# Throwable reconnaissance robot

**Who and why**
- Police and infantry teams need to see into a room, yard or stairwell before anyone enters. One person throws the robot in, then drives it by its camera.

**Volume and cost**
- 200 a year.
- Works cost up to €1,500 each, with at most €30,000 for tooling.

**Size and mass**
- Up to 1.6 kg, thrown with one hand.
- Up to 240 mm wide, 280 mm long and 250 mm high as it stands, antenna included.

**Use**
- Survives a 9 m fall onto concrete in any attitude.
- Comes to stand camera up without help.
- At least 2 km/h on a level floor. Climbs a 10° ramp, and stops on the way down.
- Carries 0.1 kg of accessories on top while driving.
- Sees in the dark and hears.
- Runs 1.1 h on a charge at an average of 10 W, from a 7.4 V supply.
- Radio reach of 25 m indoors and 80 m outside.
- Stays dead in its pouch. A gloved hand starts it with one action, under 20 N.

**Environment**
- IP67 to IEC 60529. Mud, wet grass, salt water.

**Must fit**
- The users' 15 V charging supply.
- A 3 mm tether cord at front or rear, which may jerk with 200 N.
- Accessory feet with two M2 screws 7 mm apart, two places.

**The maker**
- A small defence-equipment firm with machining, sheet metal, printing, electronics and assembly under one roof. Regular suppliers do castings, mouldings, forgings, gears, springs, heat treatment and coatings.

# The design

**What the fall and the ramp ask**

1. **The fall rules the structure.** From 9 m the robot lands at √(2 × 9.81 × 9) = 13.3 m/s. I aim at 1.2 kg, but the pieces as sized add up to about 1.37 kg, so I work with that: 1.37 × 9.81 × 9 = 121 J, or 60 J a wheel when it lands flat.

2. **The ramp rules the drive.** A wheel with paddles also has to roll over their edges, which stand 13.4 mm ahead of the axle. With accessories aboard, a 10° climb takes 1.47 × 9.81 × (13.4 cos 10° + 53.4 sin 10°) mm = 0.32 N m, or 0.16 N m a wheel.

**A bar, two wheels and a tail**

3. **The body needs something to push against.** A pendulum weight inside the body has a lever of about 20 mm. To react 0.32 N m it would weigh 0.32 / (9.81 × 0.02) = 1.6 kg, the whole allowance. A trailing tail with its foot 175 mm behind the axle does it with 91 g of steel. Driving forward presses the foot down. In braking and reverse only weight holds it: the steel gives 0.091 × 9.81 × 0.171 = 0.15 N m, and the rest of the body brings it to an estimated 0.25 N m.

4. **The tail must fold.** A rigid arm would take landings as a lever on the shell. I mould an I beam in urethane, 14 mm wide and 20 mm high at its root, with a tyre round two turned weights. Steel sleeves limit how far the flange screws squeeze it.

**Wheels that are the only suspension**

5. **Stroke sets the force.** A nearly solid tyre that gives 5 mm needs a mean force of 60 / 0.005 = 12 kN a wheel, and about twice that at its peak. A urethane honeycomb with 4.5 mm webs, under a 94 mm rim and ten 8 mm paddles, is estimated to give 12 mm at 11.5 kN. The wheel is 110 mm across. For the whole mass on one wheel I take 18.5 kN, and end on 40 kN; both are estimates to be tested.

6. **Both eyelets lie sunk.** The front one is flush in the bezel, the rear one in a seat milled 4 mm into the back. Each tip is then 42.1 mm from the axle, which leaves 12.9 mm of crush on a paddle and 11.3 mm between two. On the back's surface the rear tip would stand at 44.9 mm and leave only 8.5 mm between two.

**Keeping landings out of the axle**

7. **The wheel turns on the shell, not on its shaft.** On a 10 mm shaft held in the end wall, 18.5 kN would act 16 mm outside it: 296 N m on 98 mm³, or 3,000 MPa. So the rear shell has a 21 mm boss that reaches into the wheel, and the hub is a bell over it. At the boss's root the load is 18,500 × 11.5 / 770 = 276 MPa, before the notch is counted. This calls for 7075-T6.

8. **Bronze, not balls.** A thin ball bearing of this size is rated at 2 to 3 kN static and would dent. A flanged bronze bush, 22.9 × 15 mm, sees 18,500 / 344 = 54 MPa on average, and about double at its edge.

9. **The axle only drives.** Its hexagon has 0.2 mm of play in the hub against 0.08 mm in the wheel bush, so a landing doesn't bend it.

**Drive and clutch**

10. **Motors lie 19.8 mm behind the axle.** In line with the wheels they would take the packs' place and meet the shocks directly. A 16 mm gearmotor of 35:1 and a 22 to 44 tooth spur pair give 4 mN m × 70 × 0.72 = 0.2 N m rated and 0.4 peak, against the 0.16 needed before the tail's drag. Unloaded, 9,800 / 70 = 140 rpm is 2.9 km/h.

11. **A ball clutch protects the gears.** Six balls in 90° seats, on a 16 mm circle under 70 N, slip at 70 × 0.008 = 0.56 N m without friction, and at about 0.65 greased. That is above the motor's peak. A shim trims it.

**A hull that is milled, not cast**

12. **Tooling money goes where cutting can't.** Casting dies for two shells would use up the budget at 200 a year, and cast alloy would not carry the boss. The shells are milled: the rear one in 7075-T6 with both bosses in one piece, the front one in 6061-T6. Pockets take the back's corners, lower edge and belly down to 2.5 mm to save mass. Only the wheel and the tail arm get moulds.

13. **Sealing.** A 1.5 mm cord in a 1.15 mm groove is squeezed 23%. Each axle has a lip seal, and each hub a V-ring inboard and an O-ring outboard. The antenna's foot, camera glass and ports have O-rings.

**Power, sight and radio**

14. **Two 900 mAh packs** hold 2 × 7.4 × 0.9 = 13.3 Wh. They sit in nylon trays under sprung steel holders, in front of the motors.

15. **Starting.** A magnet in a pull pin holds a Hall switch off. A ball detent keeps the pin in at about 11 N, an estimate. Its hole opens into a pocket in the belly, so the pin can push mud out.

16. **Face and mast.** The camera sits in the middle of the face, between two lamps that each have infrared and white emitters. A flexible whip carries the antenna clear of the metal hull.

**Making**

- Milled: shells, bezel, motor mounts and brackets, antenna base.
- Turned: hubs, axles, bushes, washers, tail weights, switch pin, small antenna parts. The gears are also hobbed and case-hardened.
- Laser cut: eyelets, discs, spring seats, windows, foams. The battery holders are also bent and hardened.
- Printed in nylon powder: battery trays, which have ribs on several sides and need no tool.
- Moulded in urethane: wheels round their hubs, tail arm.
- Etched and populated: main, interface and two lamp boards.
- Bought: gearmotors, packs, camera, radio, whip, seals, springs, balls, connectors, screws.

**Cables**

- Pack, motor and charge leads plug into a small interface board, which plugs into the main board as the shells close. The front shell's 5 mm corners guide it before the pins meet.
- One coax runs from the antenna to the radio, clipped clear of the clutch gear. No lead crosses a moving joint.

**Assembly and service**

1. Bond an axle bush into each boss and a wheel bush over it; press in the seals.
2. Build each clutch on its axle, try its slip torque, and push the axle out through its seal.
3. Lay in each motor on its mount, slide it out to its stop, and screw down mount and bracket.
4. Fit ports, switch pin and antenna cartridge. With the pin home the robot stays off.
5. Fit packs, holders and interface board, and plug in the leads.
6. Lay the cord, fill the front shell, connect the coax and close with four M3.
7. Fit the whip, and test for leaks through the vent's port.
8. Fit V-rings, wheels, rear eyelet and tail. A wheel comes off with one M4 screw.

**Check against the brief**

- Mass 1.6 kg: met, 1.2 kg aimed at and about 1.37 kg summed.
- Size: met, 214 wide, 242 long, 221 mm high, against 240, 280 and 250.
- Fall of 9 m, any attitude: missed at the back; elsewhere to be tested, with known weak spots. Flat on either eyelet's edge only 0.9 mm of crush is left on a paddle, and 0.1 mm between two, where the wheel gives an estimated 11.2 mm. If it gives more, the eyelets must sit deeper or the wheel's webs be thicker. At the back, the tail's screws lie less than 8 mm inside the paddles' circle, so steel can strike there, which the brief doesn't allow. They must come within 53.4 − 11.2 = 42.2 mm of the axle, or closer if the drop shows more crush; where they then find enough thread beside the motors has to be worked out. On one wheel the boss's root may yield locally: the stress at its 1.5 mm fillet has to be worked out, and the fillet enlarged if it is too high. End on, the end wall needs the front shell's spigot to back it; a calculation must show before release that the two carry 40 kN. Drop a prototype before the wheel's mould is hardened.
- Standing up by itself: to be tested. Both motors give 0.8 N m at peak against about 0.25.
- 2 km/h: to be tested under load; 2.9 unloaded.
- 10° ramp with 0.1 kg: to be tested going up. At a friction of 0.5 the tail's drag adds (0.25 + 0.32) / 0.171 × 0.5 × 0.054 / 2 = 0.05 N m to the 0.16. That is 0.21, just over the rated 0.2; the peak is 0.4. Holding on the way down takes 0.14 of the tail's 0.25 N m on average, but up to the same 0.32 as the wheels tip over a paddle's edge, so the tail may lift until the next paddle lands. If the robot then runs on, the tail needs up to (0.32 − 0.25) / (9.81 × 0.171) = 0.04 kg more steel. Full braking would tip the body over, so the controller eases the torque as its gyro sees the tail lift; to be tested.
- Dark and sound: lamps and microphone fitted; to be tested.
- 1.1 h at 10 W, 7.4 V: 13.3 Wh gives 1.3 h before losses; to be tested cold.
- Radio reach, IP67, mud, wet grass and salt water, and the start pull under 20 N: to be tested.
- Dead in its pouch: with the pin home only the Hall switch draws current, 0.1 mA; whether the pin stays home in the pouch is to be tested.
- 15 V charging: to be tested with the users' supply; the socket is rated for 15 V, and the main board carries the charger.
- Tether, 200 N: to be tested. Across the eyelet's screw holes bending may reach 200 × 7.5 / 6.5 = about 230 MPa, which is around the yield of 304, so a jerk might bend that. Both eyelets are therefore cut from half-hard 301, which yields above 700 MPa; how it stands salt water is to be tested. Each M2 takes 400 N. The 4 mm eye passes the cord.
- Accessory holes: met, two M2 pairs 7 mm apart.
- Cost: not costed. Works cost against €1,500 and both moulds against €30,000 have to be added up before release. Milled shells, two moulds only, printed trays, and left and right drives made of the same pieces serve it.

**Open point**

The model below doesn't have this yet:

- A place nearer the axle for the tail's screws: holds up the release of the rear shell and of the tail arm's mould.

design.py (build123d, millimetres) builds the pieces and their assembly, and ends with product, the parts list, where each made piece names the folder of its shop programs. Its other words: bodies: what moves as one, the first standing still; joins: how the copies of a body hold; joints: a tree, each at 0 in the pose drawn; holds_by: the pair that keeps a setting, or hand, or load; stops: copies that meet at the end of a range; couples: gears, screws, belts and cables; followers: pushed along until they touch; rolls: how it runs on the floor; cables: drawn only; order: each copy with the way it comes from, and how far; show: about six seconds of the product at work; comes_out: pulls right out; along: threaded on before the wire is fixed; in_place: wound, tied or threaded where it sits; yearly: how many are made in a year; spec: the ratings, loads, sizes and flows of such a product; drives: what moves each axis; tools: tool points with their payload. Part 1 of 3:

FILE: design.py
"""ESEBOT, a throwable two-wheeled reconnaissance robot."""

import math
from functools import cache

from build123d import *


# The body's frame: origin in the middle of the axle, X to the right, Y up the face, Z forward.
PITCH = 14  # the body sits nose up on its tail

# Shells
BODY_L, BODY_H, EDGE_R, CORNER_R = 140, 48, 5, 2
FACE = 27
SPLIT, BACK = 15.5, -31
WALL, ROOM_R = 5, 11
ROOM_L, ROOM_H = BODY_L - 2 * WALL, BODY_H - 2 * WALL
BLOCK_TOP, LEDGE_TOP, RIB_TOP, FLOOR = -8.5, -18.8, -20.8, -28.5  # levels inside the rear shell
BLOCK_W, BLOCK_Y, DEEP_R = 25, 9, 5.5
WELL_X, WELL_W, WELL_FLOOR = 34.75, 11.5, -24.5  # between the bracket and the mount of a motor
PINION_WELL_W, PINION_WELL_H = 13.5, 17
THIN_WALL, REBATE_X, KEEL_W = 2.5, 48.5, 16  # the back's corners and lower edge and the belly are relieved to this wall, either side of a keel
REBATE_Z, REBATE_Y, EDGE_REBATE_Y = RIB_TOP - THIN_WALL, PINION_WELL_H / 2 + THIN_WALL, -15
BELLY_POCKET_X, BELLY_POCKET_Z = 61, (-20, 11.5)
CORD, GROOVE_W, GROOVE_DEPTH, GROOVE_OUT = 1.5, 2, 1.15, 2  # O-ring cord and its groove
LIP_W, LIP_H, LIP_PLAY = 1.5, 2, 0.1  # spigot of the front shell
HORN_H, HORN_X, HORN_Y, HORN_LEAD = 5, 51, 10, 0.8  # its long corners guide the shells before the boards' connector meets
LEAD_IN, TIP_CHAMFER = 0.4, 0.3
SHELL_SCREWS = [(x, y) for x in (-66, 66) for y in (-19.5, 19.5)]
SHELL_SCREW_SEAT, SHELL_CBORE = -3.5, 6
FRONT_FLOOR, POST_W, POST_R = 21.5, 5.5, 3.5
PAD_W, PAD_Y, PAD_Z, PAD_R = 37, (-10, 10), -37, 3  # raised pad for the tail
PORT_Y, PORT_THREAD, PORT_PITCH, PORT_SHANK = 13, 6, 0.75, 7  # M6 x 0.75 for charge socket and vent
PORT_RING_D, PORT_RING_DEPTH = 8.6, 0.75  # seat of an O-ring 6 x 1
ACCESSORY_X = (-59, -52, 23, 30)  # blanked holes in the top

# Face
BEZEL_W, BEZEL_T, BEZEL_R, BEZEL_EYE = 32, 3, 4, 24
PEAK_Y, PEAK_W, PEAK_FOOT_W, PEAK_BLEND = 21, 13, 20, 3.5  # the bezel rises under the eyelet
BEZEL_SCREWS = [(x, y) for x in (-12, 12) for y in (-12, 12)]
BEZEL_CBORE, BEZEL_CBORE_DEPTH = 4.2, 2
GLASS_D, GLASS_T, GLASS_SEAT_D, GLASS_SEAT_DEPTH = 27, 1.5, 28, 1.8
CAMERA_HOLE, GLASS_RING_D, GLASS_RING_DEPTH = 22, 25.8, 0.85
LAMP_X, OVAL_L, OVAL_H, RIM_W, RIM_H, RIM_SLOPE = 34, 31, 13.5, 1.8, 1.5, 0.9
WINDOW_T, TAPE_T, WINDOW_PLAY = 2, 0.5, 0.3
APERTURE_L, APERTURE_H, APERTURE_R = 15, 8.4, 2.2
LAMP_SLOT_L, LAMP_SLOT_H, LAMP_SLOT_TOP = 22, 10, 24.5  # room for the emitters and their pads
RELIEF_X, RELIEF_Y, RELIEF_L, RELIEF_H = 32, 13.2, 31, 7.5  # pockets as deep above and below them
SENSOR_X = 57.5
STATUS_Y, LIGHT_Y, LINK_Y, MIC_Y = 15, 9.5, 4, -7.5
PIPE_D, LIGHT_D, MIC_D, PIPE_L, PIPE_SUNK = 3, 4.5, 2.5, 7, 1
MEMBRANE_D, MEMBRANE_T, CAPSULE_D, CAPSULE_H, BOOT_D, BOOT_L = 5, 0.3, 4, 1.3, 6, 4.4  # the microphone's boot is squeezed 0.3
EYELET_W, EYELET_T, EYELET_PITCH, EYELET_FOOT, EYELET_R, EYELET_FLANK = 14.5, 2, 9, 2.5, 2.5, 22
EYE_Y, EYE_D, EYE_R = 7.5, 4, 4.5
FRONT_EYELET_Y, REAR_EYELET_Y = 17.5, 18.5
EYELET_PLAY, EYELET_Z = 0.1, FACE + BEZEL_T - EYELET_T  # the front one lies flush in the bezel, where the wheels stop a fall short of it
REAR_EYELET_Z = -27  # floor of the rear one's seat in the back, which brings its tip as near the axle; its eye just clears the top

# Wheel of 64 Shore D polyether urethane (250 MPa), along its axis from the middle of the tread
WHEEL_R, RIM_R, PADDLES, PADDLE_T, PADDLE_R = 55, 47, 10, 9.5, 1.5
TREAD = (-13, 13)
PADDLE_TIP = (-12.5, 9.5)
DOME_Z, CROWN_R, OUTER_CUP_R = 20, 17, 15.5
WEB, RIM_T, CELL_R, WHEEL_DRAFT = 4.5, 3, 1.8, 1.25
NODE_OUT, NODE_IN, NAVE_R = 35, 29, 18  # the honeycomb's zigzag ring, and the tube that it stands on
PARTING_Z, CUP_FLOOR = -4, -2.5  # the nave stands free of the hub from this floor to the crown, and is the spring of a landing end on
NAVE_FOOT_R, INNER_CUP_R = 22.5, 20  # the nave's foot covers the hub's flange, and hooks behind it
WHEEL_TURN = (-18, 10)  # left and right

# Wheel joint, as distances from the middle of the body
# The hub is a bell that turns on the shell's boss, in the plane of the tread: landings go straight into the shell, and the axle only drives.
WHEEL_AT, HUB_AT, END_PLAY = 87, 76, 0.1
HUB_D, HUB_BORE, HUB_DEPTH, HUB_FLOOR_T, HUB_WAIST_D, HUB_WAIST_W = 28, 23, 15.3, 3, 26, 2.5
HUB_FLANGE_D, HUB_FLANGE_T, HUB_RIM_T, HUB_RIM_R = 41, 4, 3, 1.5
HUB_L = HUB_DEPTH + HUB_FLOOR_T
BUSH_PLAY = 0.04  # for retaining compound: a press fit would keep the 7075 boss in tension
WHEEL_BUSH_BORE, WHEEL_BUSH_D, THRUST_D, THRUST_T = 21, HUB_BORE - 0.08, 30, 1.5
BOSS_D, BOSS_FILLET, BOSS_STEP, BOSS_END = WHEEL_BUSH_BORE - BUSH_PLAY, 1.5, HUB_AT - THRUST_T, 91
V_RING_H, V_RING_BACK = 4, 3.3  # VA-30, which keeps mud from the greased wheel bush and its thrust face
BOSS_BORE, SEAL_BORE, SEAL_W, SEAL_LIP = 13, 14, 3, 2.2
BUSH_NOSE, BUSH_COLLAR, BUSH_END, BUSH_BORE = 64.4, 84.5, 86.5, 10
GREASE_AT, GREASE_W, GREASE_D = 72, 6, 10.6
HEX_AF, HEX_PLAY = 8, 0.2  # more play than the wheel bush has, so that no landing bends the axle
MOUTH_D, MOUTH_BORE, WASHER_T = 18, 14, 2.5  # the washer's O-ring shuts the hub's outer end, and keeps its grease in
WASHER_D, HUB_TOP = MOUTH_BORE - 1.5 * HEX_PLAY, HUB_L + END_PLAY + WASHER_T
SHOULDER, WASHER_AT = HUB_AT + HUB_DEPTH - END_PLAY, HUB_AT + HUB_L + END_PLAY
AXLE_D, STUB_D, AXLE_IN, AXLE_OUT = 9.95, 7.95, 52.8, WASHER_AT
WHEEL_SCREW, WHEEL_SCREW_HEAD, AXLE_MOUTH = 4, 8.96, 4.6  # ISO 10642
FLANGE_D, FLANGE_AT, FLANGE_T, AXLE_FILLET = 21, 62, 2.3, 0.5
BALL_D, BALL_R, BALL_PROUD, BALL_HOLE = 3, 8, 0.7, 3.1
BALLS, BALL_SEATS = 6, 12  # after a slip, all balls drop in again within 30 degrees
BALL_SEAT = BALL_D / math.sqrt(2) - BALL_PROUD  # depth of the 90 degree cone
MODULE, GEAR_TEETH, PINION_TEETH, BACKLASH = 0.6, 44, 22, 0.08
GEAR_W, GEAR_WEB, GEAR_BORE, GEAR_HUB_D, GEAR_CUP_D = 5, 2, 8, 11.5, 21
DISC_D, DISC_BORE, DISC_T, SEAT_BORE, SEAT_T = 20.5, 11.8, 1, 8.3, 0.8
SPRING_D, SPRING_BORE, SPRING_L = 20, 14, 3
SHIM_D, SHIM_T = 14, 0.3  # DIN 988, picked on the bench from 0.1 to 0.8 for a slip at 0.65 N m; 0.1 is worth 0.02 N m
CLIP_GROOVE_D, CLIP_T = 6, 0.7  # DIN 6799
DISC_AT = FLANGE_AT - BALL_PROUD - BALL_D / 2 - DISC_T
SEAT_AT = DISC_AT - SPRING_L - SEAT_T
PINION_W, PINION_HUB_D, PINION_HUB_L, SHAFT_D, SHAFT_FLAT = 5.5, 8, 4, 3, 1
SET_SCREW, SET_SCREW_L, SET_SCREW_AT = 2.5, 3, 2.5
PINION_AT = FLANGE_AT - PINION_W - PINION_HUB_L
MOTOR_D, MOTOR_L, MOTOR_FACE = 16, 47, PINION_AT - 0.5
MOTOR_Z = -MODULE * (GEAR_TEETH + PINION_TEETH) / 2
BRACKET_X, BRACKET_W, BRACKET_L, BRACKET_TOP, BRACKET_GAP = 24, 8, 32, -9.3, 1.8
BRACKET_PITCH, BRACKET_CBORE, BRACKET_CBORE_DEPTH = 24, 5, 5
MOUNT_IN, MOUNT_X, MOUNT_END, MOUNT_WALL, MOUNT_R, MOUNT_PLAY = 41, 45, 56.7, 1.5, 2.6, 0.04
MOUNT_FORK, MOUNT_FORK_R, MOUNT_NOTCH = 21, 3.1, PINION_HUB_D + 0.6
FACE_PCD, FACE_THREAD = 13, 3.5  # M2 in the gearhead's face
FACE_SCREWS = [(side * FACE_PCD / math.sqrt(8), FACE_PCD / math.sqrt(8)) for side in (-1, 1)]  # up and forward from the motor's axis
ENCODER_L, OUTLET_W = 4, 9.6  # the leads leave the encoder sideways

# Batteries
PACK_L, PACK_H, PACK_T, PACK_X, HOLDER_Z = 34, 30, 19, 31.6, 13.2
TRAY_FLOOR, TRAY_WALL, TRAY_END, TRAY_H, TRAY_PLAY, TRAY_KEY = 1.2, 1, 0.9, 21.2, 0.1, 2.2
TRAY_PAD_L, TRAY_PAD_UP = 26, 3.3  # pads bear on the shell's top and belly; the charge lead passes behind them
TRAY_NOTCH_W, TRAY_NOTCH_DEPTH, TRAY_NOTCH_R = 14, 3.5, 2  # the leads leave over this edge, 2 mm short of any steel
LINER_T, FOAM_T, CUSHION_T, CUSHION_ROOM, CUSHION_W = 0.5, 2.5, 1, 0.7, 17.5  # tape under the pack; the pad before it is squeezed to 1.8, and lets it swell
PACK_FRONT = BRACKET_TOP + TRAY_FLOOR + LINER_T + PACK_T
SHEET_T, BEND_R, HOLDER_PLAY, HOLDER_SIDE = 0.8, 1.2, TRAY_END + 2 * TRAY_PLAY, 16.8
FOOT_L, FOOT_HOLE, FOOT_Y, ARCH_H = 6.2, 4, 13.5, 3.6
ARCH_W = {-1: 2 * BLOCK_Y, 1: 23}  # between the feet: inboard for the motor's leads, outboard for the clutch gear, which floats in as it slips
LEAD_WINDOW_W, LEAD_WINDOW_IN, LEAD_WINDOW_DOWN = 18, 4, 7
FOOT_X = PACK_L / 2 + HOLDER_PLAY + SHEET_T + FOOT_HOLE  # from the middle of a pack
HOLDER_SCREWS = [(side * (PACK_X + FOOT_X), y) for side in (-1, 1) for y in (-FOOT_Y, FOOT_Y)]
STANDOFFS = [(side * (PACK_X - FOOT_X), y) for side in (-1, 1) for y in (-FOOT_Y, FOOT_Y)]
STANDOFF_L = 5

# Boards
BOARD_T, LAMP_BOARD_T, BOARD_HOLE, BOARD_PLAY = 1.6, 1, 2.2, 0.5
MAIN_Z = 15.5
MAIN_SCREWS = [(-54, -13.5), (-54, 13.5), (0, -14.2), (0, 14.2), (54, -13.5)]
INTERFACE_W, INTERFACE_H = 24.4, 33
NOTCH_X, NOTCH_Y, NOTCH_L = 9.8, -1.4, 7.2  # the motor leads come forward through these
INTERFACE_Z = BLOCK_TOP + SHEET_T + STANDOFF_L
LAMP_BOARD_L, LAMP_BOARD_H, LAMP_SCREW_PITCH = 42.6, 15, 37
STACK_Y, STACK_COLUMNS, STACK_PITCH, STACK_SOCKET_H = -7.5, 9, 2, 4.5
RADIO_Y, RADIO_SIZE = 3.7, (22, 14, 3.5)
CAMERA_D, CAMERA_L, CAMERA_LUG_W, CAMERA_LUG_T = 21, 9.4, 4.4, 3.2
CAMERA_SCREWS = [(-7.5, -13.6), (7.5, 13.6)]
CAMERA_TABS = [(11.8, y) for y in (2, 0, -2)]
PACK_SOCKET_AT, MOTOR_SOCKET_AT, CHARGE_SOCKET_AT = (9.2, 6.6), (3.4, 1.8), (0, 11.6)
PH_PITCH, PH_W, PH_H, PH_FLOOR, PH_OFFSET, PH_MATED = 2, 4.5, 6, 1.8, -0.55, 8  # JST PH, top entry
SH_L, SH_W, SH_H, SH_FLOOR, SH_OFFSET, SH_MATED = 4, 2.9, 4.25, 1.3, 1.8, 6.3  # JST SH, top entry, from its pads
CONTACT_PITCH, PLUG_GRIP, UFL_AT = 2.54, 0.06, (9, 4)
LAMP_CONTACTS = [(k * CONTACT_PITCH, 0) for k in (-1, 0, 1)]
COAX_D, LEAD_CLIP_AT = 0.8, (13, 8)  # the clip sticks on the right battery holder's outer leg

# Antenna, up from the top of the body
ANTENNA_X, BASE_L, BASE_W, BASE_H, BASE_R, BASE_PITCH = 48.5, 30, 16, 7, 2, 20
WHIP_D, ANTENNA_H, TIP_D, TIP_L, TIP_R, TIP_CONE, TIP_NECK = 3.5, 147, 16, 28, 6, 4.5, 5.5
TIP_SOCKET = 16
CARTRIDGE_D, CARTRIDGE_L, CARTRIDGE_FLANGE_T, CARTRIDGE_BORE = 7, 3.5, 1.2, 3
NECK_BORE, FERRULE_TOP = 5, 10
ROOT_BORE, ROOT_PLAY = 10, 0.05  # the base centres and clamps the cartridge's flange, the whip's seat and its collar as one stack
ROOT_D, FERRULE_D = ROOT_BORE - ROOT_PLAY, NECK_BORE - ROOT_PLAY
WHIP_SEAT_BORE, WHIP_SEAT_T, RING_SEAT = 7, 1.6, 0.75  # the last is the depth for a face seal of 1 mm cord
FERRULE_AT = CARTRIDGE_FLANGE_T + WHIP_SEAT_T
FERRULE_COLLAR_T, FERRULE_SOCKET, CONTACT_D, CONTACT_L = 1.2, 6, 1.5, 4.8

# Tail and switch pin
TAIL_REACH, TAIL_W, TAIL_ROOT_H, TAIL_NECK_H, TAIL_ROOT_L, TAIL_WEB, TAIL_CHORD = 175, 14, 20, 16, 12, 5, 4
TAIL_FLANGE_W, TAIL_FLANGE_T, TAIL_ROOT_R, TAIL_POCKET_R, TETHER_D, DRAFT = 35, 6, 1, 2.5, 5, 0.75
TAIL_SCREWS = [(x, y) for x in (-12.5, 12.5) for y in (-5, 5)]
NIP = 0.05  # steel sleeves and a spigot limit how far the screws squeeze the urethane, so they stay tight
SLEEVE_D, SLEEVE_L, TAIL_WASHER = 5, TAIL_FLANGE_T - NIP, (9, 3.2, 0.8)  # ISO 7093
SHOE_R, SHOE_W, SHOE_EDGE_R = 16, 34, 1.5
WEIGHT_D, WEIGHT_L, WEIGHT_SCREW, WEIGHT_CBORE, WEIGHT_CBORE_DEPTH = 24, 13.5, 5, 9, 5.4
SPIGOT_D, SPIGOT_L = 9, TAIL_WEB - NIP
PIN_Y, PIN_HOLE = -15.5, 5
MUD_W, MUD_Z, MUD_TOP, MUD_R = 8, (-19.5, -10), -12.5, 2.2  # open to the belly: the pin pushes dirt out of its hole
PIN_D, PIN_L, PIN_HEAD_D, PIN_HEAD_L, PIN_NECK_D, PIN_NECK_L = 4.9, 20.5, 7, 2, 5, 8
PIN_TIP_D, PIN_TIP_L, PIN_EYE_AT, PIN_EYE_D, MAGNET_D, MAGNET_L, PULL_R = 3.8, 1.5, 7, 2.2, 3, 8, 8
DETENT_AT, DETENT_R, DETENT_DEPTH = 7, 2, 0.6  # 7 N on the groove's 45 degree edge: the pin pulls out at about 11 N
PLUNGER_D, PLUNGER_L, PLUNGER_BALL, PLUNGER_STROKE = 5, 6, 3, 0.8
GLAND_W, GLAND_DEPTH = 1.3, 0.78  # from the bore's wall, for O-rings of 1 mm cord

# Each wheel stands on the edge of one paddle, the tail on its foot.
AXLE_HEIGHT = 54.3
SHOE_Y = (SHOE_R - AXLE_HEIGHT + TAIL_REACH * math.sin(math.radians(PITCH))) / math.cos(math.radians(PITCH))

PITCHES = {2: 0.4, 2.5: 0.45, 3: 0.5, 4: 0.7, 5: 0.8}  # ISO metric coarse
CLEARANCE = {2: 2.4, 2.5: 2.9, 3: 3.4, 4: 4.5, 5: 5.5}
THREAD_DEPTH = {"thin wall": 3.6, "front eyelet": 4.1, "board": 5.1, "bracket": 6.5, "shell": 6.8, "tail": 7.3,
                "plunger": 8.3, "axle": 9}
UP = (Align.CENTER, Align.CENTER, Align.MIN)
DOWN = (Align.CENTER, Align.CENTER, Align.MAX)


def level(z):
    return Plane.XY.offset(z)


def outline(corners):
    """A face through corners (x, y) or (x, y, radius)."""
    with BuildSketch() as sketch:
        Polygon(*[c[:2] for c in corners], align=None)
        for x, y, *radius in corners:
            if radius:
                fillet(sketch.vertices().sort_by_distance((x, y, 0))[0], radius[0])
    face = sketch.sketch.face()
    return face if face.normal_at().Z > 0 else -face


def turned(corners):
    """A solid of revolution about Z through corners (r, z) or (r, z, radius)."""
    section = outline(corners)
    with BuildPart() as part:
        revolve(Plane.XZ * section, Axis.Z)
    return part.part


def grooved(r, grooves):
    """The corners of grooves in a shaft of radius r, rising along z."""
    return [corner for z, width, d in grooves for corner in ((r, z), (d / 2, z), (d / 2, z + width), (r, z + width))]


def tube(d, bore, length):
    with BuildPart() as part:
        with BuildSketch():
            Circle(d / 2)
            Circle(bore / 2, mode=Mode.SUBTRACT)
        extrude(amount=length)
    return part.part


def pilot_depth(d, depth):
    return depth + 1.6 * PITCHES[d]


@cache
def tapped(d, depth):
    """A blind tapped hole with its flat-bottomed pilot, down from z = 0."""
    core, floor = (d - PITCHES[d]) / 2, -pilot_depth(d, depth)
    return turned([(0, 0), (0, floor), (core, floor), (core, -depth), (d / 2, -depth), (d / 2, 0)])


def tap(part, plane, places, d, depth):
    """Sinks tapped holes into a part from the plane."""
    return part.cut(*[plane * Pos(x, y) * tapped(d, THREAD_DEPTH[depth]) for x, y in places])


def room(grow=0.0):
    """The outline of the rear shell's opening, or one parallel to it."""
    with BuildSketch() as sketch:
        RectangleRounded(ROOM_L + 2 * grow, ROOM_H + 2 * grow, ROOM_R + grow)
    return sketch.sketch.face()


@cache
def skin():
    """The closed body, from which both shells are cut."""
    with BuildPart() as part:
        with BuildSketch(Plane.YZ):
            with Locations((0, (FACE + BACK) / 2)):
                RectangleRounded(BODY_H, FACE - BACK, EDGE_R)
        extrude(amount=BODY_L, both=True)
        with BuildSketch():
            RectangleRounded(BODY_L, BODY_H, CORNER_R)
        extrude(amount=BODY_L, both=True, mode=Mode.INTERSECT)
    return part.part


def lower_room(x=ROOM_L / 2, corner=ROOM_R):
    """The rear shell's opening below the two blocks that carry the interface board."""
    y, b = ROOM_H / 2, BLOCK_W / 2
    upper = [(x, y, corner), (b, y, DEEP_R), (b, BLOCK_Y, 2), (-b, BLOCK_Y, 2), (-b, y, DEEP_R), (-x, y, corner)]
    return outline(upper + [(-u, -v, r) for u, v, r in upper])


def bed():
    """The floor under the motors, whose mounts slide outward against its ends."""
    return lower_room(MOUNT_END, DEEP_R)


def mud_pocket():
    with BuildSketch() as sketch:
        with Locations((0, sum(MUD_Z) / 2)):
            RectangleRounded(MUD_W, MUD_Z[1] - MUD_Z[0], MUD_R)
    return sketch.sketch.face()


def wells():
    """The hollows beside the brackets, into which the ports open, and under the pinions; each with its floor."""
    hollows = []
    for x, width, (low, high), floor in ((WELL_X, WELL_W, (EDGE_REBATE_Y + THIN_WALL, ROOM_H / 2), WELL_FLOOR),
                                         ((ROOM_L - PINION_WELL_W) / 2, PINION_WELL_W, (-PINION_WELL_H / 2, PINION_WELL_H / 2), FLOOR)):
        with BuildSketch() as sketch:
            with Locations((-x, (low + high) / 2), (x, (low + high) / 2)):
                RectangleRounded(width, high - low, DEEP_R)
        hollows += [(face, floor) for face in sketch.faces()]
    return hollows


def rebates():
    """What is milled off the back: both upper corners, and the lower corners with the edge as far as the keel. Each runs out past the body."""
    x, y = BODY_L / 2 + 3 * DEEP_R, BODY_H / 2 + 2 * DEEP_R
    upper = [(x, y), (REBATE_X, y), (REBATE_X, REBATE_Y, DEEP_R), (x, REBATE_Y)]
    lower = [(x, -y), (KEEL_W / 2, -y), (KEEL_W / 2, EDGE_REBATE_Y, DEEP_R), (REBATE_X - DEEP_R, EDGE_REBATE_Y, DEEP_R), (REBATE_X + DEEP_R, -REBATE_Y, DEEP_R), (x, -REBATE_Y)]
    return [outline([(side * u, *rest) for u, *rest in corners]) for corners in (upper, lower) for side in (-1, 1)]


def belly_pockets():
    low, high = BELLY_POCKET_Z
    with BuildSketch() as sketch:
        with Locations((0, (low + high) / 2)):
            with GridLocations(BELLY_POCKET_X + KEEL_W / 2, 0, 2, 1):
                RectangleRounded(BELLY_POCKET_X - KEEL_W / 2, high - low, DEEP_R)
    return sketch.faces()


def tail_pad():
    with BuildSketch() as sketch:
        with Locations((0, sum(PAD_Y) / 2)):
            RectangleRounded(PAD_W, PAD_Y[1] - PAD_Y[0], PAD_R)
    return sketch.sketch.face()


BRACKET_SCREWS = [(side * x, y * BRACKET_PITCH / 2) for side in (-1, 1) for x in (BRACKET_X, MOUNT_X) for y in (-1, 1)]
REAR_EYELET_SCREWS = [(side * EYELET_PITCH / 2, REAR_EYELET_Y) for side in (-1, 1)]
FRONT_EYELET_SCREWS = [(side * EYELET_PITCH / 2, FRONT_EYELET_Y) for side in (-1, 1)]
LAMP_SCREWS = [(side * LAMP_X + end * LAMP_SCREW_PITCH / 2, 0) for side in (-1, 1) for end in (-1, 1)]
BASE_SCREWS = [(ANTENNA_X + side * BASE_PITCH / 2, 0) for side in (-1, 1)]
TOP_SCREWS = BASE_SCREWS + [(x, 0) for x in ACCESSORY_X]
PORTS = [(-WELL_X, PORT_Y), (WELL_X, PORT_Y)]
TOP = Plane((0, BODY_H / 2, 0), x_dir=(1, 0, 0), z_dir=(0, 1, 0))
BELLY = Plane((0, -BODY_H / 2, 0), x_dir=(1, 0, 0), z_dir=(0, -1, 0))
PLUNGER_AT = (0, BACK + DETENT_AT)


def from_behind(z):
    """A plane that faces backward, with Y still up."""
    return Plane((0, 0, z), x_dir=(-1, 0, 0), z_dir=(0, 0, -1))


def make_rear_shell():
    body, opening, lower, motor_bed, hollows, pad, pocket = skin(), room(), lower_room(), bed(), wells(), tail_pad(), mud_pocket()
    groove = room(GROOVE_OUT + GROOVE_W / 2) - room(GROOVE_OUT - GROOVE_W / 2)
    corners, reliefs, seat = rebates(), belly_pockets(), eyelet_seat(REAR_EYELET_Y)
    r, seal, step, pin, end = BOSS_BORE / 2, SEAL_BORE / 2, THRUST_D / 2, BOSS_D / 2, BOSS_END
    boss = turned([(0, BODY_L / 2), (step, BODY_L / 2), (step, BOSS_STEP), (pin, BOSS_STEP, BOSS_FILLET), (pin, end - LEAD_IN), (pin - LEAD_IN, end), (0, end)])
    bore = turned([(0, ROOM_L / 2 - 1), (r, ROOM_L / 2 - 1), (r, BUSH_COLLAR), (seal, BUSH_COLLAR), (seal, end - LEAD_IN), (seal + LEAD_IN, end), (0, end)])
    with BuildPart() as part:
        add(body)
        split(bisect_by=level(SPLIT), keep=Keep.BOTTOM)
        extrude(level(PAD_Z) * pad, BACK - PAD_Z)
        extrude(level(BLOCK_TOP) * opening, SPLIT - BLOCK_TOP, mode=Mode.SUBTRACT)
        extrude(level(LEDGE_TOP) * lower, BLOCK_TOP - LEDGE_TOP, mode=Mode.SUBTRACT)
        extrude(level(RIB_TOP) * motor_bed, LEDGE_TOP - RIB_TOP, mode=Mode.SUBTRACT)
        for hollow, floor in hollows:
            extrude(level(floor) * hollow, LEDGE_TOP - floor, mode=Mode.SUBTRACT)
        extrude(level(SPLIT) * groove, -GROOVE_DEPTH, mode=Mode.SUBTRACT)
        with Locations((0, 0, MOTOR_Z)):  # cradle of both motors
            Cylinder(MOTOR_D / 2, ROOM_L - PINION_WELL_W, rotation=(0, 90, 0), mode=Mode.SUBTRACT)
        with Locations(Rot(0, 90, 0), Rot(0, -90, 0)):
            add(boss)
            add(bore, mode=Mode.SUBTRACT)
        with Locations(from_behind(BACK)):
            with Locations(*SHELL_SCREWS):
                CounterBoreHole(CLEARANCE[3] / 2, SHELL_CBORE / 2, SHELL_SCREW_SEAT - BACK)
            with Locations(*PORTS):
                CounterBoreHole(PORT_THREAD / 2, PORT_RING_D / 2, PORT_RING_DEPTH, WELL_FLOOR - BACK)
            with Locations((0, PIN_Y)):
                CounterSinkHole(PIN_HOLE / 2, PIN_HOLE / 2 + LEAD_IN, MUD_Z[0] + MUD_R - BACK, 90)
        extrude(BELLY * pocket, -BODY_H / 2 - MUD_TOP, mode=Mode.SUBTRACT)
        for corner in corners:
            extrude(level(BACK) * corner, REBATE_Z - BACK, mode=Mode.SUBTRACT)
        for relief in reliefs:
            extrude(BELLY * relief, THIN_WALL - WALL, mode=Mode.SUBTRACT)
        extrude(level(REAR_EYELET_Z) * seat, PAD_Z - REAR_EYELET_Z, mode=Mode.SUBTRACT)
        with Locations(TOP):
            with Locations((ANTENNA_X, 0)):
                CounterSinkHole(CARTRIDGE_D / 2, CARTRIDGE_D / 2 + LEAD_IN, WALL, 90)
    shell = tap(part.part, level(RIB_TOP), BRACKET_SCREWS, 2.5, "bracket")
    shell = tap(shell, BELLY, [PLUNGER_AT], PLUNGER_D, "plunger")
    shell = tap(shell, level(BLOCK_TOP), STANDOFFS, 2, "board")
    shell = tap(shell, from_behind(PAD_Z), TAIL_SCREWS, 3, "tail")
    shell = tap(shell, from_behind(REAR_EYELET_Z), REAR_EYELET_SCREWS, 2, "board")
    return tap(shell, TOP, TOP_SCREWS, 2, "thin wall")


FRONT_ROOM = -LIP_PLAY - LIP_W


def front_floor():
    """The front shell's hollow between the posts of the main board."""
    opening = room(FRONT_ROOM)
    with BuildSketch() as sketch:
        add(opening)
        for x, y in MAIN_SCREWS:
            with Locations((x, y + math.copysign(POST_W, y))):
                SlotCenterToCenter(2 * POST_W, POST_W, rotation=90, mode=Mode.SUBTRACT)
        offset(amount=-POST_R)
        offset(amount=POST_R)
    return sketch.sketch.face()


def oval(grow=0.0):
    with BuildSketch() as sketch:
        Ellipse(OVAL_L / 2 + grow, OVAL_H / 2 + grow)
    return sketch.sketch.face()


def lamp_slot():
    with BuildSketch() as sketch:
        SlotOverall(LAMP_SLOT_L, LAMP_SLOT_H)
    return sketch.sketch.face()


def face_reliefs():
    with BuildSketch() as sketch:
        with GridLocations(2 * RELIEF_X, 2 * RELIEF_Y, 2, 2):
            SlotOverall(RELIEF_L, RELIEF_H)
    return sketch.faces()


def aperture():
    with BuildSketch() as sketch:
        RectangleRounded(APERTURE_L, APERTURE_H, APERTURE_R)
    return sketch.sketch.face()


SENSOR_HOLES = [(STATUS_Y, PIPE_D), (LIGHT_Y, LIGHT_D), (LINK_Y, PIPE_D), (MIC_Y, MIC_D)]
WINDOW_SEAT, PIPE_END = FACE + RIM_H - WINDOW_T - TAPE_T, FACE - PIPE_SUNK - PIPE_L


def make_front_shell():
    body, lip, opening, floor = skin(), room(-LIP_PLAY), room(FRONT_ROOM), front_floor()
    rim, window, slot, light, reliefs = oval(RIM_W), oval(), lamp_slot(), aperture(), face_reliefs()
    with BuildPart() as part:
        add(body)
        split(bisect_by=level(SPLIT), keep=Keep.TOP)
        extrude(level(SPLIT) * lip, -HORN_H)
        chamfer(part.faces().sort_by(Axis.Z)[0].edges(), HORN_LEAD)
        extrude(level(SPLIT - HORN_H) * opening, MAIN_Z + BOARD_T - SPLIT + HORN_H, mode=Mode.SUBTRACT)
        with Locations(level(SPLIT - LIP_H)):
            Box(2 * HORN_X, BODY_H, HORN_H, align=DOWN, mode=Mode.SUBTRACT)
            Box(BODY_L, 2 * HORN_Y, HORN_H, align=DOWN, mode=Mode.SUBTRACT)
        extrude(level(MAIN_Z) * floor, FRONT_FLOOR - MAIN_Z, mode=Mode.SUBTRACT)
        for relief in reliefs:
            extrude(level(FRONT_FLOOR) * relief, LAMP_SLOT_TOP - FRONT_FLOOR, mode=Mode.SUBTRACT)
        for x in (-LAMP_X, LAMP_X):
            extrude(Pos(x, 0, FACE) * rim, RIM_H)
        chamfer(part.edges().group_by(Axis.Z)[-1], RIM_SLOPE)
        for x in (-LAMP_X, LAMP_X):
            extrude(Pos(x, 0, WINDOW_SEAT) * window, WINDOW_T + TAPE_T, mode=Mode.SUBTRACT)
            extrude(Pos(x, 0, FRONT_FLOOR) * slot, LAMP_SLOT_TOP - FRONT_FLOOR, mode=Mode.SUBTRACT)
            extrude(Pos(x, 0, LAMP_SLOT_TOP) * light, FACE - LAMP_SLOT_TOP, mode=Mode.SUBTRACT)
        with Locations(level(FACE)):
            CounterBoreHole(CAMERA_HOLE / 2, GLASS_RING_D / 2, GLASS_RING_DEPTH, FACE - FRONT_FLOOR)
            for y, d in SENSOR_HOLES:
                with Locations((SENSOR_X, y)):
                    CounterSinkHole(d / 2, d / 2 + LEAD_IN, FACE - PIPE_END, 90)
    shell = tap(part.part, level(FACE), BEZEL_SCREWS, 2, "thin wall")
    shell = tap(shell, level(FACE), FRONT_EYELET_SCREWS, 2, "front eyelet")
    shell = tap(shell, from_behind(FRONT_FLOOR), LAMP_SCREWS, 2, "thin wall")
    shell = tap(shell, from_behind(MAIN_Z + BOARD_T), [(-x, y) for x, y in MAIN_SCREWS], 2, "board")
    return tap(shell, from_behind(SPLIT), SHELL_SCREWS, 3, "shell")


def bezel_outline():
    half = BEZEL_W / 2
    right = [(half, -half, BEZEL_R), (half, half, BEZEL_R), (PEAK_FOOT_W / 2, half, PEAK_BLEND), (PEAK_W / 2, PEAK_Y, BEZEL_R)]
    return outline(right + [(-x, y, r) for x, y, r in right[::-1]])


def eyelet_seat(y=FRONT_EYELET_Y):
    """Open upward, through the bezel's peak or the back's upper edge."""
    with BuildSketch() as sketch:
        with Locations((0, y - EYELET_FOOT - EYELET_PLAY)):
            RectangleRounded(EYELET_W + 2 * EYELET_PLAY, EYELET_W, EYELET_R + EYELET_PLAY, align=(Align.CENTER, Align.MIN))
    return sketch.sketch.face()


def make_bezel():
    shape, seat = bezel_outline(), eyelet_seat()
    with BuildPart() as part:
        extrude(shape, BEZEL_T)
        Cylinder(GLASS_SEAT_D / 2, GLASS_SEAT_DEPTH, align=UP, mode=Mode.SUBTRACT)
        with Locations(level(BEZEL_T)):
            Hole(BEZEL_EYE / 2)
        chamfer(part.faces().sort_by(Axis.Z)[-1].edges(), LEAD_IN)
        extrude(level(BEZEL_T) * seat, -EYELET_T, mode=Mode.SUBTRACT)
        with Locations(level(BEZEL_T)):
            with Locations(*BEZEL_SCREWS):
                CounterBoreHole(CLEARANCE[2] / 2, BEZEL_CBORE / 2, BEZEL_CBORE_DEPTH)
            with Locations(*FRONT_EYELET_SCREWS):
                Hole(CLEARANCE[2] / 2)
    return part.part


def make_eyelet():
    half, flank = EYELET_W / 2, math.radians(EYELET_FLANK)
    apex = EYE_Y + EYE_R / math.sin(flank)
    knee = apex - half / math.tan(flank)
    shape = outline([(-half, -EYELET_FOOT, EYELET_R), (half, -EYELET_FOOT, EYELET_R), (half, knee, 2 * EYELET_R), (0, apex, EYE_R), (-half, knee, 2 * EYELET_R)])
    with BuildPart() as part:
        extrude(shape, EYELET_T)
        with GridLocations(EYELET_PITCH, 0, 2, 1):
            Hole(CLEARANCE[2] / 2)
        with Locations((0, EYE_Y)):
            Hole(EYE_D / 2)
    return part.part


def make_lamp_window():
    shape = oval(-WINDOW_PLAY)
    with BuildPart() as part:
        extrude(shape, WINDOW_T)
    return part.part


def make_window_tape():
    shape = oval(-WINDOW_PLAY) - aperture()
    with BuildPart() as part:
        extrude(shape, TAPE_T)
    return part.part


def polar(r, degrees):
    return r * math.cos(math.radians(degrees)), r * math.sin(math.radians(degrees))


def wheel_cells(nave):
    """One outer and one inner cell of the honeycomb: spokes run to the paddles outside, and between them inside."""
    half = 180 / PADDLES
    outer = outline([polar(NODE_OUT, 0), polar(WHEEL_R, 0), polar(WHEEL_R, 2 * half), polar(NODE_OUT, 2 * half), polar(NODE_IN, half)])
    inner = outline([(0, 0), polar(NODE_IN, -half), polar(NODE_OUT, 0), polar(NODE_IN, half)])
    cells = []
    for web_lines, radius, mode in ((outer, RIM_R - RIM_T, Mode.INTERSECT), (inner, nave, Mode.SUBTRACT)):
        with BuildSketch() as sketch:
            add(web_lines)
            offset(amount=-WEB / 2, kind=Kind.INTERSECTION)
            Circle(radius, mode=mode)
            fillet(sketch.vertices(), CELL_R)
        cells.append(sketch.sketch.face())
    return cells


def hub_profile():
    """The hub's outside, from its thrust face. The nave stands on the flange, whose rim is knurled, and locks into the waist."""
    r, waist, flange, top = HUB_D / 2, HUB_WAIST_D / 2, HUB_FLANGE_D / 2, HUB_FLANGE_T + HUB_WAIST_W
    return [(flange, 0), (flange, HUB_RIM_T, HUB_RIM_R), (THRUST_D / 2, HUB_FLANGE_T), (waist, HUB_FLANGE_T), (waist, top), (r, top), (r, HUB_L, 1)]


def hub_mouth():
    """The washer's seat, from its lead-in down to its floor."""
    r = MOUTH_BORE / 2
    return [(r + TIP_CHAMFER, HUB_TOP), (r, HUB_TOP - TIP_CHAMFER), (r, HUB_L)]


def hub_blank():
    return turned([(0, 0), *hub_profile(), (MOUTH_D / 2, HUB_L), (MOUTH_D / 2, HUB_TOP), *hub_mouth(), (0, HUB_L)])


def make_hub():
    blank = hub_blank()
    with BuildPart() as part:
        add(blank)
        with Locations(from_behind(0)):
            CounterSinkHole(HUB_BORE / 2, HUB_BORE / 2 + TIP_CHAMFER, HUB_DEPTH, 90)
        with BuildSketch(level(HUB_DEPTH)):
            RegularPolygon(HEX_AF / 2, 6, major_radius=False)
        extrude(amount=HUB_FLOOR_T, mode=Mode.SUBTRACT)
    return part.part


WASHER_GROOVE = ((WASHER_T - GLAND_W) / 2, GLAND_W, MOUTH_BORE - 2 * GLAND_DEPTH)  # from, width, diameter


def make_wheel_washer():
    r, bore, head = WASHER_D / 2, CLEARANCE[WHEEL_SCREW] / 2, WHEEL_SCREW_HEAD / 2
    return turned([(bore, 0), (r, 0), *grooved(r, [WASHER_GROOVE]), (r, WASHER_T), (head, WASHER_T), (bore, WASHER_T - head + bore)])


HUB_Z = HUB_AT - WHEEL_AT


def wheel_body():
    """The wheel with its hub's place still filled."""
    slope, reach = math.tan(math.radians(WHEEL_DRAFT)), DOME_Z - TREAD[0]
    cup = OUTER_CUP_R - slope * (DOME_Z - CUP_FLOOR)
    halves = {1: wheel_cells(NAVE_R), -1: wheel_cells(NAVE_FOOT_R)}
    with BuildSketch() as tread:
        Circle(RIM_R)
        with PolarLocations(RIM_R, PADDLES):
            RectangleRounded(2 * (WHEEL_R - RIM_R), PADDLE_T, PADDLE_R)
        fillet([v for v in tread.vertices() if abs(Vector(v).length - RIM_R) < 0.01], PADDLE_R)

    def drafted(face, way, angle):
        return Pos(0, 0, PARTING_Z) * Solid.extrude_taper(face if way > 0 else -face, (0, 0, way * reach), angle)

    with BuildPart() as part:
        with BuildSketch(Plane.XZ):
            with BuildLine():
                Polyline((CROWN_R, DOME_Z), (OUTER_CUP_R, DOME_Z), (cup, CUP_FLOOR), (0, CUP_FLOOR), (0, HUB_Z), (INNER_CUP_R + slope * (TREAD[0] - HUB_Z), HUB_Z),
                         (INNER_CUP_R, TREAD[0]), (RIM_R + 2, TREAD[0]), (WHEEL_R + 1, PADDLE_TIP[0]), (WHEEL_R + 1, PADDLE_TIP[1]), (RIM_R + 1, TREAD[1]), close=True)
            make_face()
        revolve(axis=Axis.Z)
        add(drafted(tread.sketch.face(), 1, WHEEL_DRAFT).fuse(drafted(tread.sketch.face(), -1, WHEEL_DRAFT)), mode=Mode.INTERSECT)
        for way, cells in halves.items():
            with PolarLocations(0, PADDLES):
                add([drafted(cell, way, -WHEEL_DRAFT) for cell in cells], mode=Mode.SUBTRACT)
    return part.part


def make_wheel():
    body, hub = wheel_body(), hub_blank()
    with BuildPart() as part:
        add(body)
        with Locations(level(HUB_Z)):
            add(hub, mode=Mode.SUBTRACT)
    return part.part


def make_antenna_base():
    with BuildPart() as part:
        with BuildSketch():
            RectangleRounded(BASE_L, BASE_W, BASE_R)
        extrude(amount=BASE_H)
        chamfer(part.faces().sort_by(Axis.Z)[-1].edges(), LEAD_IN)
        for d, depth in BASE_BORES:
            Cylinder(d / 2, depth, align=UP, mode=Mode.SUBTRACT)
        with GridLocations(BASE_PITCH, 0, 2, 1):
            Hole(CLEARANCE[2] / 2)
    return part.part


# Seat of the base's O-ring, bore of the stack, seat of the whip's O-ring, and the neck's guide.
# The stack is a nip taller than its bore: the screws clamp it as they draw the base down onto the shell.
COLLAR_TOP = FERRULE_AT + FERRULE_COLLAR_T
BASE_BORES = [(ROOT_BORE + 2 * GLAND_W + 0.2, RING_SEAT), (ROOT_BORE, COLLAR_TOP - NIP), (NECK_BORE + 2 * GLAND_W, COLLAR_TOP - NIP + RING_SEAT), (NECK_BORE, BASE_H)]
TIP_BORE = WHIP_D + 0.1
TIP_PROFILE = [(TIP_NECK / 2, 0), (TIP_D / 2, TIP_CONE, 3), (TIP_D / 2, TIP_L, TIP_R), (0, TIP_L)]


def make_antenna_tip():
    return turned([(0, TIP_SOCKET), (TIP_BORE / 2, TIP_SOCKET), (TIP_BORE / 2, 0), *TIP_PROFILE])


def make_whip():
    with BuildPart() as part:
        Cylinder(WHIP_D / 2, ANTENNA_H - TIP_L + TIP_SOCKET - FERRULE_TOP + FERRULE_SOCKET, align=UP)
    return part.part


def make_whip_pin():
    top, collar, neck = FERRULE_TOP - FERRULE_AT, ROOT_D / 2, FERRULE_D / 2
    return turned([(0, -CONTACT_L), (CONTACT_D / 2 - TIP_CHAMFER, -CONTACT_L), (CONTACT_D / 2, TIP_CHAMFER - CONTACT_L), (CONTACT_D / 2, 0), (collar, 0),
                   (collar, FERRULE_COLLAR_T), (neck, FERRULE_COLLAR_T), (neck, top), (WHIP_D / 2, top), (WHIP_D / 2, top - FERRULE_SOCKET), (0, top - FERRULE_SOCKET)])


def make_whip_seat():
    """An insulating ring that carries the whip's collar, so that the socket takes neither its push nor its bending."""
    return tube(ROOT_D, WHIP_SEAT_BORE, WHIP_SEAT_T)


CARTRIDGE_GROOVE = (-2.5, GLAND_W, CARTRIDGE_D - 2 * GLAND_DEPTH)  # from, width, diameter
CARTRIDGE_BODY = CARTRIDGE_D - 0.1


def make_antenna_cartridge():
    """Its flange lies on a bare spot of the shell, and earths the coax's screen there."""
    r, bore, flange = CARTRIDGE_BODY / 2, CARTRIDGE_BORE / 2, ROOT_D / 2
    return turned([(bore, -CARTRIDGE_L), (r - TIP_CHAMFER, -CARTRIDGE_L), (r, TIP_CHAMFER - CARTRIDGE_L), *grooved(r, [CARTRIDGE_GROOVE]),
                   (r, 0), (flange, 0), (flange, CARTRIDGE_FLANGE_T), (bore, CARTRIDGE_FLANGE_T)])


CLIP_GROOVE = (SEAT_AT - SHIM_T - CLIP_T - 0.05, CLIP_T + 0.05, CLIP_GROOVE_D)
BALL_PLACES, SEAT_PLACES = ([polar(BALL_R, 360 * k / count) for k in range(count)] for count in (BALLS, BALL_SEATS))


def axle_profile():
    """The axle's corners (r, z) from its inner end outward; z is measured from the middle of the body."""
    stub, r, flange, back = STUB_D / 2, AXLE_D / 2, FLANGE_D / 2, FLANGE_AT + FLANGE_T
    return [(stub - TIP_CHAMFER, AXLE_IN), (stub, AXLE_IN + TIP_CHAMFER), *grooved(stub, [CLIP_GROOVE]), (stub, FLANGE_AT, AXLE_FILLET), (flange, FLANGE_AT), (flange, back),
            (r, back, AXLE_FILLET), (r, SHOULDER - 0.5), (r - 0.2, SHOULDER), (r - 0.2, AXLE_OUT - 1.1), (r - 1.3, AXLE_OUT)]


AXLE_HEX = HEX_AF - HEX_PLAY


def make_axle():
    blank = turned([(0, AXLE_IN), *axle_profile(), (0, AXLE_OUT)])
    with BuildPart() as part:
        add(blank)
        with BuildSketch(level(SHOULDER)):
            Circle(AXLE_D)
            RegularPolygon(AXLE_HEX / 2, 6, major_radius=False, mode=Mode.SUBTRACT)
        extrude(amount=AXLE_OUT - SHOULDER, mode=Mode.SUBTRACT)
        with Locations(level(AXLE_OUT)):
            Cone(0, AXLE_MOUTH / 2, AXLE_MOUTH / 2, align=DOWN, mode=Mode.SUBTRACT)
        with Locations(level(FLANGE_AT)):
            with Locations(*SEAT_PLACES):
                Cone(BALL_SEAT, 0, BALL_SEAT, align=UP, mode=Mode.SUBTRACT)
    return tap(part.part, level(AXLE_OUT), [(0, 0)], WHEEL_SCREW, "axle")


def gear_outline(teeth):
    """Involute teeth of 20 degrees, the first on +X."""
    pitch, pressure = MODULE * teeth / 2, math.radians(20)
    base, tip, root = pitch * math.cos(pressure), pitch + MODULE, pitch - 1.25 * MODULE
    involute = lambda r: math.degrees(math.tan(math.acos(base / r)) - math.acos(base / r))
    half = lambda r: math.degrees((math.pi * MODULE / 2 - BACKLASH) / (2 * pitch)) + involute(pitch) - involute(max(r, base))
    radii = [root + (tip - root) * k / 5 for k in range(6)]
    edges, step = [], 360 / teeth
    for k in range(teeth):
        rising, falling = ([Vector(polar(r, k * step + side * half(r))) for r in radii] for side in (-1, 1))
        edges += [Edge.make_spline(rising), Edge.make_line(rising[-1], falling[-1]), Edge.make_spline(falling[::-1]),
                  Edge.make_line(falling[0], polar(root, (k + 1) * step - half(root)))]
    return Face(Wire(edges))


def make_clutch_gear():
    teeth = gear_outline(GEAR_TEETH)
    with BuildPart() as part:
        extrude(teeth, GEAR_W)
        with BuildSketch():
            Circle(GEAR_CUP_D / 2)
            Circle(GEAR_HUB_D / 2, mode=Mode.SUBTRACT)
        extrude(amount=GEAR_W - GEAR_WEB, mode=Mode.SUBTRACT)
        with Locations(level(GEAR_W)):
            CounterSinkHole(GEAR_BORE / 2, GEAR_BORE / 2 + AXLE_FILLET, counter_sink_angle=90)
        with Locations(*BALL_PLACES):
            Hole(BALL_HOLE / 2)
    return part.part


def make_pinion():
    teeth = gear_outline(PINION_TEETH)
    with BuildPart() as part:
        Cylinder(PINION_HUB_D / 2, PINION_HUB_L, align=UP)
        extrude(level(PINION_HUB_L) * teeth, PINION_W)
        Hole(SHAFT_D / 2)
        with Locations((0, 0, SET_SCREW_AT)):
            Cylinder(SET_SCREW / 2, PINION_HUB_D, rotation=(0, 90, 0), align=UP, mode=Mode.SUBTRACT)
    return part.part


def make_pressure_disc():
    return tube(DISC_D, DISC_BORE, DISC_T)


def make_spring_seat():
    return tube(DISC_D, SEAT_BORE, SEAT_T)


BUSH_D, BUSH_COLLAR_D = BOSS_BORE - BUSH_PLAY, SEAL_BORE - BUSH_PLAY


def bush_outside():
    """From the nose, against which the axle's flange runs, out to the collar that stops it in the boss and seats the seal."""
    r, collar = BUSH_D / 2, BUSH_COLLAR_D / 2
    return [(r - 0.2, BUSH_NOSE), (r, BUSH_NOSE + 0.8), (r, BUSH_COLLAR), (collar, BUSH_COLLAR), (collar, BUSH_END)]


def make_axle_bush():
    r, pocket = BUSH_BORE / 2, GREASE_D / 2
    bore = [(r, BUSH_END), (r, GREASE_AT + GREASE_W), (pocket, GREASE_AT + GREASE_W), (pocket, GREASE_AT), (r, GREASE_AT),
            (r, BUSH_NOSE + AXLE_FILLET), (r + AXLE_FILLET, BUSH_NOSE)]
    return turned(bush_outside() + bore)


def wheel_bush_outside():
    """From the tip, with its lead-in for the hub, to the flange that takes the wheel's thrust."""
    r = WHEEL_BUSH_D / 2
    return [(r - TIP_CHAMFER, BOSS_END), (r, BOSS_END - TIP_CHAMFER), (r, HUB_AT), (THRUST_D / 2, HUB_AT), (THRUST_D / 2, BOSS_STEP)]


def make_wheel_bush():
    r = WHEEL_BUSH_BORE / 2
    return turned(wheel_bush_outside() + [(r + BOSS_FILLET, BOSS_STEP), (r, BOSS_STEP + BOSS_FILLET), (r, BOSS_END)])


def bracket_outline():
    """The bracket seen along the motor, whose axis is the origin; its feet stop short of the cradle so that it squeezes."""
    top, foot = BRACKET_TOP - MOTOR_Z, RIB_TOP + BRACKET_GAP - MOTOR_Z
    block = outline([(-BRACKET_L / 2, foot), (BRACKET_L / 2, foot), (BRACKET_L / 2, top, 1), (-BRACKET_L / 2, top, 1)])
    with BuildSketch() as sketch:
        add(block)
        Circle(MOTOR_D / 2, mode=Mode.SUBTRACT)
    return sketch.sketch.face()


def make_motor_bracket():
    shape = bracket_outline()
    with BuildPart() as part:
        extrude(shape, BRACKET_W / 2, both=True)
        with Locations(Plane.XZ.offset(MOTOR_Z - BRACKET_TOP).reverse()):
            with GridLocations(BRACKET_PITCH, 0, 2, 1):
                CounterBoreHole(CLEARANCE[2.5] / 2, BRACKET_CBORE / 2, BRACKET_CBORE_DEPTH)
    return part.part

def mount_outline():
    """The mount seen from the front: a block whose outboard end is forked round the pinion's hub."""
    y, fork, wall = BRACKET_L / 2, MOUNT_FORK / 2, MOTOR_FACE + MOUNT_WALL
    upper = [(MOUNT_IN, y, 1), (MOUNT_END, y, MOUNT_R), (MOUNT_END, fork), (wall, fork, MOUNT_FORK_R)]
    return outline(upper + [(x, -v, *r) for x, v, *r in upper[::-1]])


def make_motor_mount():
    """The gearhead sits in the bore and is screwed by its face to the wall; the fork's tips carry the battery holder."""
    shape = mount_outline()
    with BuildPart() as part:
        extrude(level(RIB_TOP) * shape, BRACKET_TOP - RIB_TOP)
        face = Plane.YZ.offset(MOTOR_FACE).shift_origin((MOTOR_FACE, 0, MOTOR_Z))
        with BuildSketch(face):
            Circle((MOTOR_D + MOUNT_PLAY) / 2)
        extrude(amount=MOUNT_IN - MOTOR_FACE, mode=Mode.SUBTRACT)
        with BuildSketch(face):
            Circle(MOUNT_NOTCH / 2)
            with Locations(*FACE_SCREWS):
                Circle(BOARD_HOLE / 2)
        extrude(amount=MOUNT_WALL, mode=Mode.SUBTRACT)
        with Locations((MOUNT_X, 0, BRACKET_TOP)):
            with GridLocations(0, BRACKET_PITCH, 1, 2):
                CounterBoreHole(CLEARANCE[2.5] / 2, BRACKET_CBORE / 2, BRACKET_CBORE_DEPTH)
    return tap(part.part, level(BRACKET_TOP), HOLDER_SCREWS[2:], 2, "board")


HOLDER_HALF = PACK_L / 2 + HOLDER_PLAY  # inside the legs
LEG_DROPS = {-1: HOLDER_Z - BLOCK_TOP, 1: HOLDER_Z - BRACKET_TOP}  # inboard onto the shell, outboard onto the motor's mount


def make_battery_holder():
    """A hat over the pack, with z = 0 under its top; its legs back the whole of the tray's ends."""
    t, inner, outer = SHEET_T, BEND_R, BEND_R + SHEET_T
    a, b, c = HOLDER_HALF, HOLDER_HALF + t, HOLDER_HALF + t + FOOT_L
    under, over = [], []
    for side, drop in LEG_DROPS.items():
        under += [(side * c, -drop), (side * a, -drop, outer), (side * a, 0, inner)][::-side]
        over += [(side * c, t - drop), (side * b, t - drop, inner), (side * b, t, outer)][::-side]
    hat = outline(under + over[::-1])
    with BuildPart() as part:
        extrude(Plane.XZ * hat, HOLDER_SIDE, both=True)
        for side, drop in LEG_DROPS.items():
            with Locations((side * b, 0, -drop)):
                Box(3 * FOOT_L, ARCH_W[side], 2 * ARCH_H, mode=Mode.SUBTRACT)
        with Locations((-a, 0, 0)):  # the pack's lead and plug pass here
            Box(2 * LEAD_WINDOW_IN, LEAD_WINDOW_W, 2 * LEAD_WINDOW_DOWN, mode=Mode.SUBTRACT)
        with GridLocations(2 * FOOT_X, 2 * FOOT_Y, 2, 2):
            Hole(CLEARANCE[2] / 2)
    return part.part


def make_battery_tray():
    """A sintered nylon box round the pouch, about the pack's middle with z = 0 under its floor.

    Its ribs lock between the shell's block, the bracket and the mount, so that it moves with the holder and the leads stay still.
    """
    length, width, bay = PACK_L + 2 * TRAY_PLAY, PACK_H + 2 * CUSHION_ROOM, Pos(-PACK_X, 0) * lower_room()
    keys = [(BLOCK_W / 2, BRACKET_X - BRACKET_W / 2), (BRACKET_X + BRACKET_W / 2, MOUNT_IN)]
    with BuildPart() as part:
        Box(length + 2 * TRAY_END, width + 2 * TRAY_WALL, TRAY_H, align=UP)
        with Locations(level(TRAY_PAD_UP)):
            Box(TRAY_PAD_L, ROOM_H - 3 * TRAY_PLAY, TRAY_H - TRAY_PAD_UP, align=UP)
        with Locations(level(TRAY_FLOOR)):
            Box(length, width, TRAY_H, align=UP, mode=Mode.SUBTRACT)
        with BuildSketch(Plane.YZ):
            with Locations((0, TRAY_H)):
                RectangleRounded(TRAY_NOTCH_W, 2 * TRAY_NOTCH_DEPTH, TRAY_NOTCH_R)
        extrude(amount=-length, mode=Mode.SUBTRACT)
        with BuildSketch():
            for start, end in keys:
                with Locations(((start + end) / 2 - PACK_X, 0)):
                    Rectangle(end - start, width)
            add(bay, mode=Mode.INTERSECT)
            offset(amount=-1.5 * TRAY_PLAY, kind=Kind.INTERSECTION)
        extrude(amount=-TRAY_KEY)
    return part.part


def foam(length, width, thickness):
    with BuildPart() as part:
        with BuildSketch():
            RectangleRounded(length, width, 1)
        extrude(amount=thickness)
    return part.part


def make_battery_pad():
    return foam(PACK_L - 1, PACK_H - 1, FOAM_T)


def make_battery_liner():
    return foam(PACK_L - 1, PACK_H - 1, LINER_T)


def make_battery_cushion():
    return foam(CUSHION_W, PACK_L - 3, CUSHION_T)


def make_main_board():
    shape = room(FRONT_ROOM - BOARD_PLAY)
    with BuildPart() as part:
        extrude(shape, BOARD_T)
        with Locations(*MAIN_SCREWS, *CAMERA_SCREWS):
            Hole(BOARD_HOLE / 2)
    return part.part


def make_interface_board():
    with BuildPart() as part:
        with BuildSketch():
            RectangleRounded(INTERFACE_W, INTERFACE_H, 2)
            with Locations((-INTERFACE_W / 2, NOTCH_Y), (INTERFACE_W / 2, NOTCH_Y)):
                RectangleRounded(INTERFACE_W - 2 * NOTCH_X, NOTCH_L, 1, mode=Mode.SUBTRACT)
        extrude(amount=BOARD_T)
        with Locations(*STANDOFFS):
            Hole(BOARD_HOLE / 2)
    return part.part


def make_lamp_board():
    with BuildPart() as part:
        with BuildSketch():
            RectangleRounded(LAMP_BOARD_L, LAMP_BOARD_H, 4)
        extrude(amount=LAMP_BOARD_T)
        with GridLocations(LAMP_SCREW_PITCH, 0, 2, 1):
            Hole(BOARD_HOLE / 2)
    return part.part


TAIL_L = TAIL_REACH + PAD_Z  # from the pad to the middle of the foot
